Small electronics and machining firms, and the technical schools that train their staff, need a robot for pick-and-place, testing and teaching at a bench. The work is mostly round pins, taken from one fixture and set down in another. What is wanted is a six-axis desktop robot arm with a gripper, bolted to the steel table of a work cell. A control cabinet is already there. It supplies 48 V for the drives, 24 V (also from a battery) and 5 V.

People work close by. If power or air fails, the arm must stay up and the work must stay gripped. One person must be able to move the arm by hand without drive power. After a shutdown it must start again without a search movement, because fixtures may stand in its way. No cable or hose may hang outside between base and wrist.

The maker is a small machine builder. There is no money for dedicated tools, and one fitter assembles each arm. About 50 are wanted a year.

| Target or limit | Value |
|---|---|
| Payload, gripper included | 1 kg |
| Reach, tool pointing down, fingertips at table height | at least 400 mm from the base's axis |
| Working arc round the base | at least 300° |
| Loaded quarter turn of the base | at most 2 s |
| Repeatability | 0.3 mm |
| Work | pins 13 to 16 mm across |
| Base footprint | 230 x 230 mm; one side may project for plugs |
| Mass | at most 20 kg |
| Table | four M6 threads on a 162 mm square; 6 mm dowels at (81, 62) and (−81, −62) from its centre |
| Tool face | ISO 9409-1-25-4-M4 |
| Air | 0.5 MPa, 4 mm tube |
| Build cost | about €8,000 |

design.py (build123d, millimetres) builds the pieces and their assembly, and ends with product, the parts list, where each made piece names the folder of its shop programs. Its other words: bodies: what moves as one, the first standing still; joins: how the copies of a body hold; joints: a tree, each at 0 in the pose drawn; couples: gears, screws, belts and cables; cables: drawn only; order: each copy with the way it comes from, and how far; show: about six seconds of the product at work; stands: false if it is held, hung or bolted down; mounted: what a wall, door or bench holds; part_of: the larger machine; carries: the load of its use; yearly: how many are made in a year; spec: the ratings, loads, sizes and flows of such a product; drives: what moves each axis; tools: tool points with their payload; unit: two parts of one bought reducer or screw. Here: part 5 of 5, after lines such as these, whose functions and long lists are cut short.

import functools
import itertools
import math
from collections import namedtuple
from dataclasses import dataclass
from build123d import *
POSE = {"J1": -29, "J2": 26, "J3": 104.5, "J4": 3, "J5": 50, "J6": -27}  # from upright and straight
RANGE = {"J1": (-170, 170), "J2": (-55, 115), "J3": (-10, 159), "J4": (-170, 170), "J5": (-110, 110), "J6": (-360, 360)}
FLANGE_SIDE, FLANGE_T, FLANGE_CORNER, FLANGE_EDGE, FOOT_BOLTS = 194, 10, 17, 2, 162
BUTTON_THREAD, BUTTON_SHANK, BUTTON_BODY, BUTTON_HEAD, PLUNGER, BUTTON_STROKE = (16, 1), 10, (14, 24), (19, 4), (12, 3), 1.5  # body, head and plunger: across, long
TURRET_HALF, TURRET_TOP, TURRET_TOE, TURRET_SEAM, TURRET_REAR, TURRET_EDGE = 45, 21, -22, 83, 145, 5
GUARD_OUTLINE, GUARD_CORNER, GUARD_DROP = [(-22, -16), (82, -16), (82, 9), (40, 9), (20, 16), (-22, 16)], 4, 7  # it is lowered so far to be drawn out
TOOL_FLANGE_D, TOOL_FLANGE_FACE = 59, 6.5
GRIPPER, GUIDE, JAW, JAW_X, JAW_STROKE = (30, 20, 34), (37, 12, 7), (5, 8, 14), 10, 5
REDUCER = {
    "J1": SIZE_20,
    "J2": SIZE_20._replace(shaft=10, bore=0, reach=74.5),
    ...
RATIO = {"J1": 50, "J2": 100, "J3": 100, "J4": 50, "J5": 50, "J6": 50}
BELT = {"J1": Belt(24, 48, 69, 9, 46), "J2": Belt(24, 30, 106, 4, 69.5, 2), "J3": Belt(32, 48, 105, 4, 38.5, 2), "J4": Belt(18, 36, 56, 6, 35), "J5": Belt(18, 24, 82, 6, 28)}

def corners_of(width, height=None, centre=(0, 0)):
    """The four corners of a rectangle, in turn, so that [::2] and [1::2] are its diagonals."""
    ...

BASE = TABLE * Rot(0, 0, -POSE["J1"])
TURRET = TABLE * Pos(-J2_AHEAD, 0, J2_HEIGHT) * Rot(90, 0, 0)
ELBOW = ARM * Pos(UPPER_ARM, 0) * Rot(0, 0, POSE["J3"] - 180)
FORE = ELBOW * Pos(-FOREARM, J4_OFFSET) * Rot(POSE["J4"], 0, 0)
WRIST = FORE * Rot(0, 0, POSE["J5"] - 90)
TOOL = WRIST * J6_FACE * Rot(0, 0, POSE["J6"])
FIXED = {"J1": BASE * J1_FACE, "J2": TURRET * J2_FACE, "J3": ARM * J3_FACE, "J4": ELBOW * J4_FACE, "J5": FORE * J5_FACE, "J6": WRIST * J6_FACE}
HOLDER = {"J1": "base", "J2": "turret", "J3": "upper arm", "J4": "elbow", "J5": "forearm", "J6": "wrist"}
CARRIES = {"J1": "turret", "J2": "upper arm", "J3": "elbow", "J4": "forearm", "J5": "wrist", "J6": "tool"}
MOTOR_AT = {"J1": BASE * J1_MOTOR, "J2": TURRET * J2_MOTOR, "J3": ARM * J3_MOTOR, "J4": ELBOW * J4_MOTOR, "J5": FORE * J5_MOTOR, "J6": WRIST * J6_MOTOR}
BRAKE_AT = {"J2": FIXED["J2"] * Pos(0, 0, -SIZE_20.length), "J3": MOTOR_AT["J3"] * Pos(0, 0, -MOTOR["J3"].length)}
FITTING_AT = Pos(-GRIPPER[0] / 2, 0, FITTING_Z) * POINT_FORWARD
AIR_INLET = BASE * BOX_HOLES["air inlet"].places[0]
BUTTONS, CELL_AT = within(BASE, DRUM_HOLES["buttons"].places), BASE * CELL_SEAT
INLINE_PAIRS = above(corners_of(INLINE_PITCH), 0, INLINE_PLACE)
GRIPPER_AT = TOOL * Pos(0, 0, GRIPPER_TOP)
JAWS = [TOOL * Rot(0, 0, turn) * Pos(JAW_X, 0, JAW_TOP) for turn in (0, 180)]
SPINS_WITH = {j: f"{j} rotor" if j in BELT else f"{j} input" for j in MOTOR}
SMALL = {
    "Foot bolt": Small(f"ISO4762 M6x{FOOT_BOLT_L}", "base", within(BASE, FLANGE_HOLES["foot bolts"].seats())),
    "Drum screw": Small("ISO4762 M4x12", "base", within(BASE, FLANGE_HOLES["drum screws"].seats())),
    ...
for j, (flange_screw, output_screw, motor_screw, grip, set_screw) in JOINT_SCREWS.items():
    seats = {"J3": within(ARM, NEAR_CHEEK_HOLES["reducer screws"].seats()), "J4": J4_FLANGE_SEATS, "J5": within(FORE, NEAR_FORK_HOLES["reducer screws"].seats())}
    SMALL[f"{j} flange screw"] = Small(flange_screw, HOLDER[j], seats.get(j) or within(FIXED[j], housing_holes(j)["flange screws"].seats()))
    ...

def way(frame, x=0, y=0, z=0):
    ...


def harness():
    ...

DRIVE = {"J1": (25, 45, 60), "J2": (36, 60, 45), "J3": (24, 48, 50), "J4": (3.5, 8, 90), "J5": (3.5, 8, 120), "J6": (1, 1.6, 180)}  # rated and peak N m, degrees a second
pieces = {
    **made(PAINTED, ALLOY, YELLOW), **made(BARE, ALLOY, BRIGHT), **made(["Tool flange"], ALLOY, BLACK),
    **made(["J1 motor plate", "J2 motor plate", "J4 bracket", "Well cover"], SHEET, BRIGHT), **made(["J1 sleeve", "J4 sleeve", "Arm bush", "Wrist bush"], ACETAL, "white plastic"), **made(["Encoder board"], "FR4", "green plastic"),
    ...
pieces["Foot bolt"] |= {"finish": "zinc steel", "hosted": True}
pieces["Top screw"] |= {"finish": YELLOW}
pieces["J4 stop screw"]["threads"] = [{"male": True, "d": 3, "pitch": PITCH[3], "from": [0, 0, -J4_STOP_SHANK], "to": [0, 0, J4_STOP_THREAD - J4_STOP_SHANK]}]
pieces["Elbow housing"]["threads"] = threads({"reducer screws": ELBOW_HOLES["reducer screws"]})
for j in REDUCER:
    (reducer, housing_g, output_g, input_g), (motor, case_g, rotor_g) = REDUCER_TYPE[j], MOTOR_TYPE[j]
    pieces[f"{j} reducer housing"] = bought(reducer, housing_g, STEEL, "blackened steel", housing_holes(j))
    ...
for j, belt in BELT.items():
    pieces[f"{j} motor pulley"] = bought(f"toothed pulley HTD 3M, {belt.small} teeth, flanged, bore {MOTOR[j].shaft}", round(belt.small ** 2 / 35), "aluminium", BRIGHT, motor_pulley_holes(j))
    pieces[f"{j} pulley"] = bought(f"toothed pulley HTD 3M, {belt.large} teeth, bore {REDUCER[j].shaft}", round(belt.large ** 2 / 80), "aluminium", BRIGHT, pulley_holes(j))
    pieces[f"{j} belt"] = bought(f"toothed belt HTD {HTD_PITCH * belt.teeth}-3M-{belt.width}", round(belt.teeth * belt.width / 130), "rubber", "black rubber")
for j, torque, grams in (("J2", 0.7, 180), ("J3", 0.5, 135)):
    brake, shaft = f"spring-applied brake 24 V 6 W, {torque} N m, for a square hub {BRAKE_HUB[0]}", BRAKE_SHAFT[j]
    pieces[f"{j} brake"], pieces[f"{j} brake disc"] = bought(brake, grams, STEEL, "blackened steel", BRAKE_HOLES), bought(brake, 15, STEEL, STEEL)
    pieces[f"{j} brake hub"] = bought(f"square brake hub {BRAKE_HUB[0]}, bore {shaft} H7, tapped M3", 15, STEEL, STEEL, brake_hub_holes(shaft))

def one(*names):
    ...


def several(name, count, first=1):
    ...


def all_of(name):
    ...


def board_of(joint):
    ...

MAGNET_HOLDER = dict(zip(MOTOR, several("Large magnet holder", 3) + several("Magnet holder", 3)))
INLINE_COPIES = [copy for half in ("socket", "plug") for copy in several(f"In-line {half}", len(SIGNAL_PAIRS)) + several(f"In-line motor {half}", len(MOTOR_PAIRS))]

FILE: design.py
bodies = {
    "base": one("Base flange", "Well cover", "Base drum", "Base deck", "Connector box", "Connector", "Connector hood", "Air inlet", "Check valve", "J1 motor plate", "Buffer", "Base clip")
    + one("Cell holder", "Cell", "Cell cap") + several("Brake release button", 2) + several("J1 post", 4) + several("Jack post", 2) + several("Jack screw", 2),
    **{f"{j} brake release": [f"Brake release plunger-{k}"] for k, j in enumerate(BRAKE_AT, 1)},
    "turret": one("Turret disc", "J1 sleeve", "Turret housing", "Turret lid", "Rear box", "J2 motor plate", "Arm pivot", "Arm bush", "Arm bearing inner ring", "J2 brake", "Turret clip")
    + one("Pulley guard", "Arm buffer") + several("Guard spacer", 2),
    "upper arm": one("Near cheek", "Far cheek", "Bridge", "Near cover", "Far cover", "J3 brake", "Arm clip") + several("Arm bearing outer ring", 2),
    "elbow": one("Elbow housing", "Elbow lid", "Elbow cover", "J4 bracket", "Valve", "Elbow clip", "In-line clip", "J4 stop screw") + INLINE_COPIES
    + ["Arm pivot-2", "Arm bush-2", "Arm bearing inner ring-2", "Arm buffer-2"],
    "forearm": one("Forearm root", "J4 rocker", "Rocker pad", "Root cap", "J4 sleeve", "Near fork", "Far fork", "Wrist bearing outer ring", "Wrist buffer", "Fork clip") + several("Fork cover", 2),
    "wrist": one("Wrist body", "Wrist lid", "Wrist cover", "Wrist pivot", "Wrist bush", "Wrist bearing inner ring", "Grommet", "Motor adapter", "Wrist clip"),
    "tool": one("Tool flange", "Tool adapter", "Gripper plate", "Stem set screw", "Gripper body", "Fitting stem", "Fitting elbow"),
    "right jaw": ["Gripper jaw-1", "Finger-1", "Finger pad-1"], "left jaw": ["Gripper jaw-2", "Finger-2", "Finger pad-2"],
    **{f"{j} input": one(f"{j} wave generator") for j in REDUCER}, **{f"{j} rotor": one(f"{j} rotor", f"{j} motor pulley") for j in BELT},
}
for j in REDUCER:
    bodies[HOLDER[j]] += one(f"{j} reducer housing", f"{j} motor") + sum(board_of(j), [])
    bodies[SPINS_WITH[j]] += [MAGNET_HOLDER[j]]
    bodies[CARRIES[j]] += one(f"{j} reducer output")
for j in BELT:
    bodies[HOLDER[j]] += several(f"{j} belt", BELT[j].count)
    bodies[f"{j} input"] += one(f"{j} pulley")
for body, *names in (("J2 input", "J2 brake disc", "J2 brake hub"), ("J3 rotor", "J3 brake disc", "J3 brake hub"), ("J6 input", "J6 rotor")):
    bodies[body] += one(*names)
for name, s in SMALL.items():
    bodies[s.body] += all_of(name)


def point(frame, *place):
    return [round(v, 4) for v in (frame * Pos(*place or (0, 0, 0))).position]


def hinge(name, on, moves, frame, side=1, **more):
    return {"name": name, "type": "hinge", "on": on, "moves": moves, "at": point(frame), "axis": way(frame, z=side), **more}


SENSE = {"J1": 1, "J2": 1, "J3": -1, "J4": -1, "J5": -1, "J6": 1}  # of each axis, seen from its reducer's output face
# The ranges are the controller's, which also keeps the tool off the base and the table; the stops of J1 to J5 lie their overtravel beyond, before any links meet
joints = [hinge(j, HOLDER[j], CARRIES[j], FIXED[j], SENSE[j], range=[limit - POSE[j] for limit in RANGE[j]]) for j in REDUCER]
joints += [hinge(f"{j} input", HOLDER[j], f"{j} input", FIXED[j], SENSE[j]) for j in REDUCER]
joints += [hinge(f"{j} rotor", HOLDER[j], f"{j} rotor", MOTOR_AT[j]) for j in BELT]
joints += [{"name": name, "type": "slide", "on": "tool", "moves": name, "at": point(frame), "axis": way(frame, x=-1), "range": [0, JAW_STROKE]} for name, frame in zip(("right jaw", "left jaw"), JAWS)]
joints += [{"name": f"{j} brake release", "type": "slide", "on": "base", "moves": f"{j} brake release", "at": point(frame), "axis": way(frame, z=-1), "range": [0, BUTTON_STROKE], "holds_by": "hand"}
           for j, frame in zip(BRAKE_AT, BUTTONS)]

joins = [[a, b, "press"] for a, b in (
    ("J1 sleeve-1", "Turret disc-1"), ("J4 sleeve-1", "Forearm root-1"), ("Arm pivot-1", "Turret lid-1"), ("Arm pivot-2", "Elbow lid-1"), ("Wrist pivot-1", "Wrist lid-1"),
    ("Arm bearing inner ring-1", "Arm pivot-1"), ("Arm bearing inner ring-2", "Arm pivot-2"), ("Wrist bearing inner ring-1", "Wrist pivot-1"),
    *zip(one("Buffer") + several("Arm buffer", 2) + one("Wrist buffer"), one("J1 stop pin", "J2 stop pin", "J3 stop pin", "J5 stop pin")))]
for name, host in {"Drum dowel": "Base drum", "Turret dowel": "Turret disc", "Turret lid dowel": "Turret housing", "Near bridge dowel": "Bridge", "Elbow lid dowel": "Elbow housing",
                   "Near fork dowel": "Forearm root", "Far fork dowel": "Forearm root", "Wrist lid dowel": "Wrist body", "Tool dowel": "Tool flange", "J1 stop pin": "Base deck",
                   "J2 stop pin": "Turret lid", "J3 stop pin": "Elbow lid", "J5 stop pin": "Far fork", "Rocker pin": "Forearm root", "Stem key": "Tool adapter",
                   "J1 output dowel": "Turret disc", "J2 output dowel": "Near cheek", "J3 output dowel": "Elbow housing",
                   "J4 output dowel": "Forearm root", "J5 output dowel": "Wrist body", "J6 output dowel": "Tool flange"}.items():
    joins += [[pin, f"{host}-1", "press"] for pin in all_of(name)]
joins += [[holder, copy, "glue"] for j, holder in MAGNET_HOLDER.items() for copy in one(f"{j} rotor", f"{j} encoder magnet")]
joins += [[pad, finger, "glue"] for pad, finger in zip(several("Finger pad", 2), several("Finger", 2))]
joins += [["Rocker pad-1", "Forearm root-1", "glue"]] + [[half, "In-line clip-1", "snap"] for half in INLINE_COPIES]
joins += [[a, b, "snap"] for a, b in (("Arm bush-1", "Arm pivot-1"), ("Arm bush-2", "Arm pivot-2"), ("Wrist bush-1", "Wrist pivot-1"), ("Grommet-1", "Wrist body-1"))]

# ------------------------------------------------------------------ order of assembly
ABOVE, BENEATH, NEAR, FAR = [0, 0, 1], [0, 0, -1], way(TURRET, z=1), way(TURRET, z=-1)
FORK_NEAR, FORK_FAR, FORWARD, OUT = way(FORE, z=1), way(FORE, z=-1), way(FORE, x=-1), way(TOOL, z=1)
SERVICE_SIDE = way(CELL_AT, z=1)


def put(what, side=None, travel=0):
    """what: the name of a piece that there is one of, a group, or a list of copies."""
    copies = what if isinstance(what, list) else [what] if what.startswith("@") else one(what)
    return [{"put": copies, **({"from": side, "travel": travel} if side else {})}]


def fit(*names, travel=0):
    """Screws, nuts, washers, pins and magnets go in along their own axes."""
    steps = []
    for name in names:
        for side, group in itertools.groupby(zip(all_of(name), SMALL[name].places), key=lambda pair: way(pair[1], z=1)):
            steps += put([copy for copy, _ in group], side, travel or 60)
    return steps


def group(name, steps):
    return [{"group": name, "steps": steps}]


def reducer_unit(j):
    return put(one(f"{j} reducer housing", f"{j} reducer output", f"{j} wave generator"))


def reducer_pulley_on(j):
    return put(f"{j} pulley", way(FIXED[j], z=-1), 25) + fit(f"{j} set screw", travel=25)


def brake_on(j):
    """The hub goes on first; the brake slides over it, and comes off again the same way."""
    back = way(BRAKE_AT[j], z=-1)
    return put(f"{j} brake hub", back, 45) + fit(f"{j} hub set screw", travel=25) + put(one(f"{j} brake", f"{j} brake disc"), back, 45) + fit(f"{j} brake screw")


def motor_unit(j):
    (board, spacers), back = board_of(j), way(MOTOR_AT[j], z=-1)
    steps = put(one(f"{j} motor", f"{j} rotor")) + (brake_on(j) if j == "J3" else [])
    return steps + put([MAGNET_HOLDER[j]], back, 10) + fit(f"{j} encoder magnet") + put(spacers, back, 10) + put(board, back, 15) + fit(f"{j} board screw")


def motor_pulley_on(j):
    return put(f"{j} motor pulley", way(MOTOR_AT[j], z=1), 30) + fit(f"{j} motor set screw", travel=25)


def belt_on(j):
    return [{"put": [belt], "in_place": "wound"} for belt in several(f"{j} belt", BELT[j].count)]  # an endless belt, slipped over its pulleys with the motor slid in


def pivot_in(k):
    """With the stop pin beside it."""
    pivot = put([f"Arm pivot-{k}"], FAR, 20) + put([f"Arm bush-{k}"], FAR, 20) + put([f"Arm bearing inner ring-{k}", f"Arm bearing outer ring-{k}"], FAR, 15)
    return pivot + fit(f"J{k + 1} stop pin") + put([f"Arm buffer-{k}"], FAR, 20)


order = (

    # base and J1
    group("deck", put("Base deck") + fit("J1 stop pin") + put("Buffer", ABOVE, 10))
    + group("J1 reducer", reducer_unit("J1") + reducer_pulley_on("J1"))
    + group("J1 motor", motor_unit("J1") + put("J1 motor plate", ABOVE, 30) + fit("J1 motor screw") + motor_pulley_on("J1"))
    + group("disc", put("Turret disc") + fit("Turret dowel", "J1 output dowel") + put("J1 sleeve", BENEATH, 25))
    + group("turret", put("Turret housing") + fit("Turret lid dowel", "Top screw"))
    + put("Base drum") + fit("Drum dowel") + put("@deck", ABOVE, 20) + fit("Deck screw") + put("@J1 reducer", BENEATH, 140) + fit("J1 flange screw", travel=130)
    + put("@disc", ABOVE, 70) + fit("J1 output screw") + put("@turret", ABOVE, 15) + fit("Toe screw", travel=160) + fit("Tongue screw")
    + put(several("J1 post", 4), BENEATH, 130) + put("@J1 motor", BENEATH, 100) + fit("J1 plate washer", "J1 plate screw", travel=90) + belt_on("J1")
    + [step for k in (1, 2) for step in put([f"Brake release button-{k}", f"Brake release plunger-{k}"], SERVICE_SIDE, 30)]
    + put("Cell holder", SERVICE_SIDE, 60) + fit("Cell holder screw") + put("Cell", SERVICE_SIDE, 60) + put("Cell cap", SERVICE_SIDE, 10)
    + group("flange", put("Base flange") + put("Base clip", ABOVE, 10) + fit("Base clip screw", "Earth washer", "Earth screw"))
    + put("@flange", BENEATH, 30) + fit("Drum screw")
    + group("box", put("Connector box") + put("Air inlet", way(BASE, y=1), 20)
            + [{"put": one(name), "path": [way(BASE, y=-15), way(BASE, -40, -15)]} for name in ("Air inlet nut", "Check valve")]
            + put("Connector", way(BASE, x=-1), 50) + put(several("Jack post", 2), way(BASE, x=1), 20))
    + put("@box", way(BASE, x=1), 25) + fit("Box screw")
    + put("Connector hood", way(BASE, x=1), 15) + put(several("Jack screw", 2), way(BASE, x=1), 60) + put("Well cover", BENEATH, 10) + fit("Well cover screw")
    # J2
    + group("J2 reducer", reducer_unit("J2") + brake_on("J2") + reducer_pulley_on("J2"))
    + group("J2 motor", motor_unit("J2") + put("J2 motor plate", FAR, 30) + fit("J2 motor washer", "J2 motor screw") + motor_pulley_on("J2"))
    + group("turret lid", put("Turret lid") + pivot_in(1) + put("Turret clip", NEAR, 10) + fit("Turret clip screw"))
    + group("guard", put("Pulley guard") + put(several("Guard spacer", 2), FAR, 10) + fit("Guard screw"))
    + put("@J2 reducer", FAR, 100) + fit("J2 flange screw", travel=90) + put("@J2 motor", FAR, 90) + fit("J2 plate screw")
    + put("@turret lid", FAR, 30) + fit("Turret lid screw") + belt_on("J2")
    + [{"put": ["@guard"], "path": [way(TURRET, y=-GUARD_DROP), way(TURRET, x=TURRET_REAR - GUARD_OUTLINE[0][0])]}] + fit("Guard spacer screw")
    + put("Rear box", way(TURRET, x=1), 80) + fit("Rear box screw")
    # upper arm and J3
    + group("J3 reducer", reducer_unit("J3")) + group("J3 motor", motor_unit("J3")) + group("bridge", put("Bridge") + fit("Near bridge dowel"))
    + group("near cheek", put("Near cheek") + fit("J2 output dowel") + put("@J3 reducer", FAR, 40) + fit("J3 flange screw") + reducer_pulley_on("J3")
            + put("@J3 motor", FAR, 30) + fit("J3 motor washer", "J3 motor screw") + motor_pulley_on("J3") + belt_on("J3") + put("@bridge", FAR, 90) + fit("Near bridge screw"))
    + put("@near cheek", NEAR, 110) + fit("J2 output screw")
    # elbow and J4
    + group("J4 reducer", reducer_unit("J4") + reducer_pulley_on("J4"))
    + group("J4 motor", motor_unit("J4") + put("J4 bracket", way(ELBOW, x=-1), 50) + fit("J4 motor screw") + motor_pulley_on("J4"))
    + group("elbow", put("Elbow housing") + fit("J3 output dowel", "Elbow lid dowel") + put("@J4 reducer", FORWARD, 35) + fit("J4 flange screw") + put("J4 stop screw", FORWARD, 30))
    + put("@elbow", FAR, 100) + fit("J3 output screw", travel=80) + put("@J4 motor", FAR, 70) + fit("Bracket washer", "Bracket screw", travel=80) + belt_on("J4") + put("Valve", FAR, 70) + fit("Valve screw", travel=80)
    + group("elbow lid", put("Elbow lid") + pivot_in(2))
    + put("@elbow lid", FAR, 25) + fit("Elbow lid screw")
    + group("far cheek", put("Far cheek") + put("Arm clip", FAR, 30) + fit("Arm clip screw"))
    + put("@far cheek", FAR, 20) + fit("Far bridge screw")
    + put("Near cover", NEAR, 10) + fit("Near cover screw") + put("Far cover", FAR, 10) + fit("Far cover screw")
    # forearm and J5
    + group("root", put("Forearm root") + fit("Near fork dowel", "Far fork dowel", "J4 output dowel") + put("J4 sleeve", way(FORE, x=1), 15)
            + put("Rocker pad", way(FORE, x=1), 25) + put("J4 rocker", way(FORE, x=1), 20) + fit("Rocker pin"))
    + put("@root", FORWARD, 50) + fit("J4 output screw", travel=80) + put("Root cap", FORWARD, 10) + fit("Cap screw")
    + group("J5 reducer", reducer_unit("J5")) + group("J5 motor", motor_unit("J5"))
    + group("near fork", put("Near fork") + put("@J5 reducer", FORK_FAR, 35) + fit("J5 flange screw") + reducer_pulley_on("J5")
            + put("@J5 motor", FORK_FAR, 30) + fit("J5 motor washer", "J5 motor screw") + motor_pulley_on("J5") + belt_on("J5"))
    + put("@near fork", FORK_NEAR, 60) + fit("Near fork screw")
    # wrist and J6
    + group("wrist", put("Wrist body") + fit("J5 output dowel", "Wrist lid dowel") + put("Grommet", way(WRIST, x=-1), 10) + put("Wrist cover", way(WRIST, x=1), 10) + fit("Wrist cover screw"))
    + put("@wrist", FORK_FAR, 80) + fit("J5 output screw")
    + group("J6 motor", motor_unit("J6") + put("Motor adapter", OUT, 25) + fit("J6 motor screw"))
    + group("J6 drive", reducer_unit("J6") + put("@J6 motor", way(TOOL, z=-1), 25) + fit("J6 set screw", "Motor adapter screw"))
    + put("@J6 drive", OUT, 100) + fit("J6 flange screw")
    + group("wrist lid", put("Wrist lid") + put("Wrist clip", FORK_NEAR, 10) + fit("Wrist clip screw")
            + put("Wrist pivot", FORK_FAR, 20) + put("Wrist bush", FORK_FAR, 20) + put(one("Wrist bearing inner ring", "Wrist bearing outer ring"), FORK_FAR, 15))
    + put("@wrist lid", FORK_FAR, 20) + fit("Wrist lid screw")
    + group("far fork", put("Far fork") + fit("J5 stop pin") + put("Wrist buffer", FORK_NEAR, 10) + put("Fork clip", FORK_FAR, 20) + fit("Fork clip screw"))
    + put("@far fork", FORK_FAR, 20) + fit("Far fork screw")
    + group("in-line connectors", put("In-line clip") + [step for k, (_, y) in enumerate(corners_of(2)) for step in put(INLINE_COPIES[k::len(INLINE_PAIRS)], way(ELBOW, y=y), 20)])
    + [{"put": one("Elbow clip"), "path": [way(ELBOW, -4, 12), way(ELBOW, z=-45)]}] + put("@in-line connectors", FAR, 45) + fit("Elbow clip screw") + put("Elbow cover", FAR, 40) + fit("Elbow cover screw")
    + put(["Fork cover-1"], FORK_NEAR, 10) + fit("Near fork cover screw") + put(["Fork cover-2"], FORK_FAR, 10) + fit("Far fork cover screw")
    # tool
    + group("tool flange", put("Tool flange") + fit("J6 output dowel", "Tool dowel")) + put("@tool flange", OUT, 10) + fit("J6 output screw")
    + group("adapter", put("Tool adapter") + fit("Stem key")) + put("@adapter", OUT, 10) + fit("Tool screw")
    + group("right finger", put(["Finger-1"]) + put(["Finger pad-1"], way(TOOL, x=-1), 10)) + group("left finger", put(["Finger-2"]) + put(["Finger pad-2"], way(TOOL, x=1), 10))
    + group("gripper", put(["Gripper body-1"] + several("Gripper jaw", 2)) + put("Gripper plate", way(TOOL, z=-1), 10) + fit("Gripper screw") + put(one("Fitting stem", "Fitting elbow"), way(TOOL, x=-1), 10)
            + put("@right finger", way(TOOL, x=1), 15) + fit("Right finger screw") + put("@left finger", way(TOOL, x=-1), 15) + fit("Left finger screw"))
    + put("@gripper", OUT, 15) + put("Stem set screw", way(TOOL, y=-1), 20)
    + [{"put": [bolt], "path": [[0, 0, 25], way(BASE, x, y, 25)]} for bolt, (x, y) in zip(all_of("Foot bolt"), corners_of(FOOT_BOLTS))]
)

product = {
    "name": "Six-axis desktop robot arm",
    "yearly": 50,
    "pieces": pieces,
    "bodies": bodies,
    "joins": joins,
    "joints": joints,
    "couples": [{"follows": f"{j} input", "drive": j, "ratio": -RATIO[j], "between": one(f"{j} wave generator", f"{j} reducer output"), "unit": True} for j in REDUCER]
    + [{"follows": f"{j} rotor", "drive": f"{j} input", "between": one(f"{j} motor pulley", f"{j} pulley"), "belt": belt} for j in BELT for belt in several(f"{j} belt", BELT[j].count)],
    "drives": [{"joint": j, "by": one(f"{j} motor", f"{j} rotor"), "rated": rated, "peak": peak, "speed": speed, "brake": j in BRAKE_AT} for j, (rated, peak, speed) in DRIVE.items()]
    + [{"joint": name, "by": ["Gripper body-1", f"Gripper jaw-{k}"], "rated": 27, "peak": 34, "speed": 30} for k, name in enumerate(("right jaw", "left jaw"), 1)],
    "tools": [{"on": "Tool flange-1", "at": point(TOOL, 0, 0, TOOL_FLANGE_FACE), "payload_kg": 1}],
    "carries": [{"on": several("Finger", 2), "newtons": 10}],
    # The controller stands in a cabinet of its own, and feeds the base connector; each rail and each drive has its fuse there:
    #   48 V, 10 A supply: six stepper drives, one four-core cable to each motor (J1, J2 2.8 A on 0.5 mm2 and two contacts a core; J3 1.7 A, J4, J5 1.3 A, J6 1 A on 0.25 mm2)
    #   24 V, 2 A supply: two brake outputs (0.25 A each) and a reversing pulse output for the valve (0.04 A), through the signal cables and boards of J2, J3 and J4;
    #     a 33 V suppressor on the board lets each coil's current die quickly, so that a brake closes at once
    #   5 V, 1 A supply: six encoder boards (25 mA each); each sends its motor's angle and count of turns to its drive over a screened RS-485 pair, with a checksum
    #   24 V battery, kept charged and not switched: two release buttons on the base. While one is held, its two changeover contacts put the J2 or J3 brake on this rail in place of the brake output,
    #     so that one person can move the arm with the mains off or the stop button pressed; the arm must be borne by hand meanwhile
    #   The connector's 78 contacts: 32 motor, 24 encoder, 6 coil, 2 brake release, 1 cell check, 6 screens, 1 earth, 6 spare. The earth core ends on the flange's earth screw.
    #   The cabinet's two-channel stop button drops a safety relay that cuts the 48 V and the brakes' 24 V, so that J2 and J3 are held, and shorts the other motors' windings.
    #   Air at 5 bar runs from the inlet through the check valve to the valve, and from there to the gripper, whose spring opens it when the valve is pulsed to vent.
    #     The valve stays where it was set and the check valve shuts, so that the work stays gripped if power or air fails.
    #   The last three cables are that air's polyurethane tubes, 4 x 2.5
    #     The gripper's is a spiral tube, heat-set to its shape between grommet and fitting. Its long tail is threaded in through the grommet; it is plugged in untwisted, with J6 near its zero.
    # The 3.6 V cell stands in the base, on the robot's side of the connector, and is changed yearly. Through the signal cables it keeps the boards counting turns (30 uA each) with the robot unplugged;
    #   each board's own 0.1 F bridges an hour without it, for a change of cell or while the in-line plugs are parted. So no axis is homed.
    #   A zero is set anew with the zero pin after a change of belt, motor or board; until then the controller only jogs that axis slowly.
    "cables": harness(),
    "order": order,
    "show": [
        {"move": {"J2": 24, "J3": 2, "J5": -26}, "seconds": 1.0},
        {"move": {"right jaw": JAW_STROKE, "left jaw": JAW_STROKE}, "seconds": 0.3},
        {"move": {"J2": -12, "J3": -25, "J5": 37}, "seconds": 1.1},
        {"move": {"J1": 75, "J4": 90, "J5": -90, "J6": 180}, "seconds": 1.4},
        {"move": {"J2": 24, "J3": 2, "J4": 0, "J5": -26, "J6": 90}, "seconds": 1.3},
        {"move": {"right jaw": 0, "left jaw": 0}, "seconds": 0.3},
        {"move": {"J2": 0, "J3": 0, "J5": 0}, "seconds": 0.8},
        {"move": {"J1": 0, "J6": 0}, "seconds": 1.3},
    ],
    "stands": False,
    "part_of": "work cell with a tapped steel table",  # the robot is a product of its own; only the foot bolts' threads and the guard are the cell's
    "mounted": one("Base flange") + all_of("Foot bolt"),
    "spec": {
        "grams": 15000,
        "volts": 48,
        # open while the valve is set to grip
        "flows": [{"of": "air", "bar": 5, "in": point(AIR_INLET, 0, 0, 10), "out": point(GRIPPER_AT * FITTING_AT, 0, 0, -3), "bore": 1.5}],
    },
}
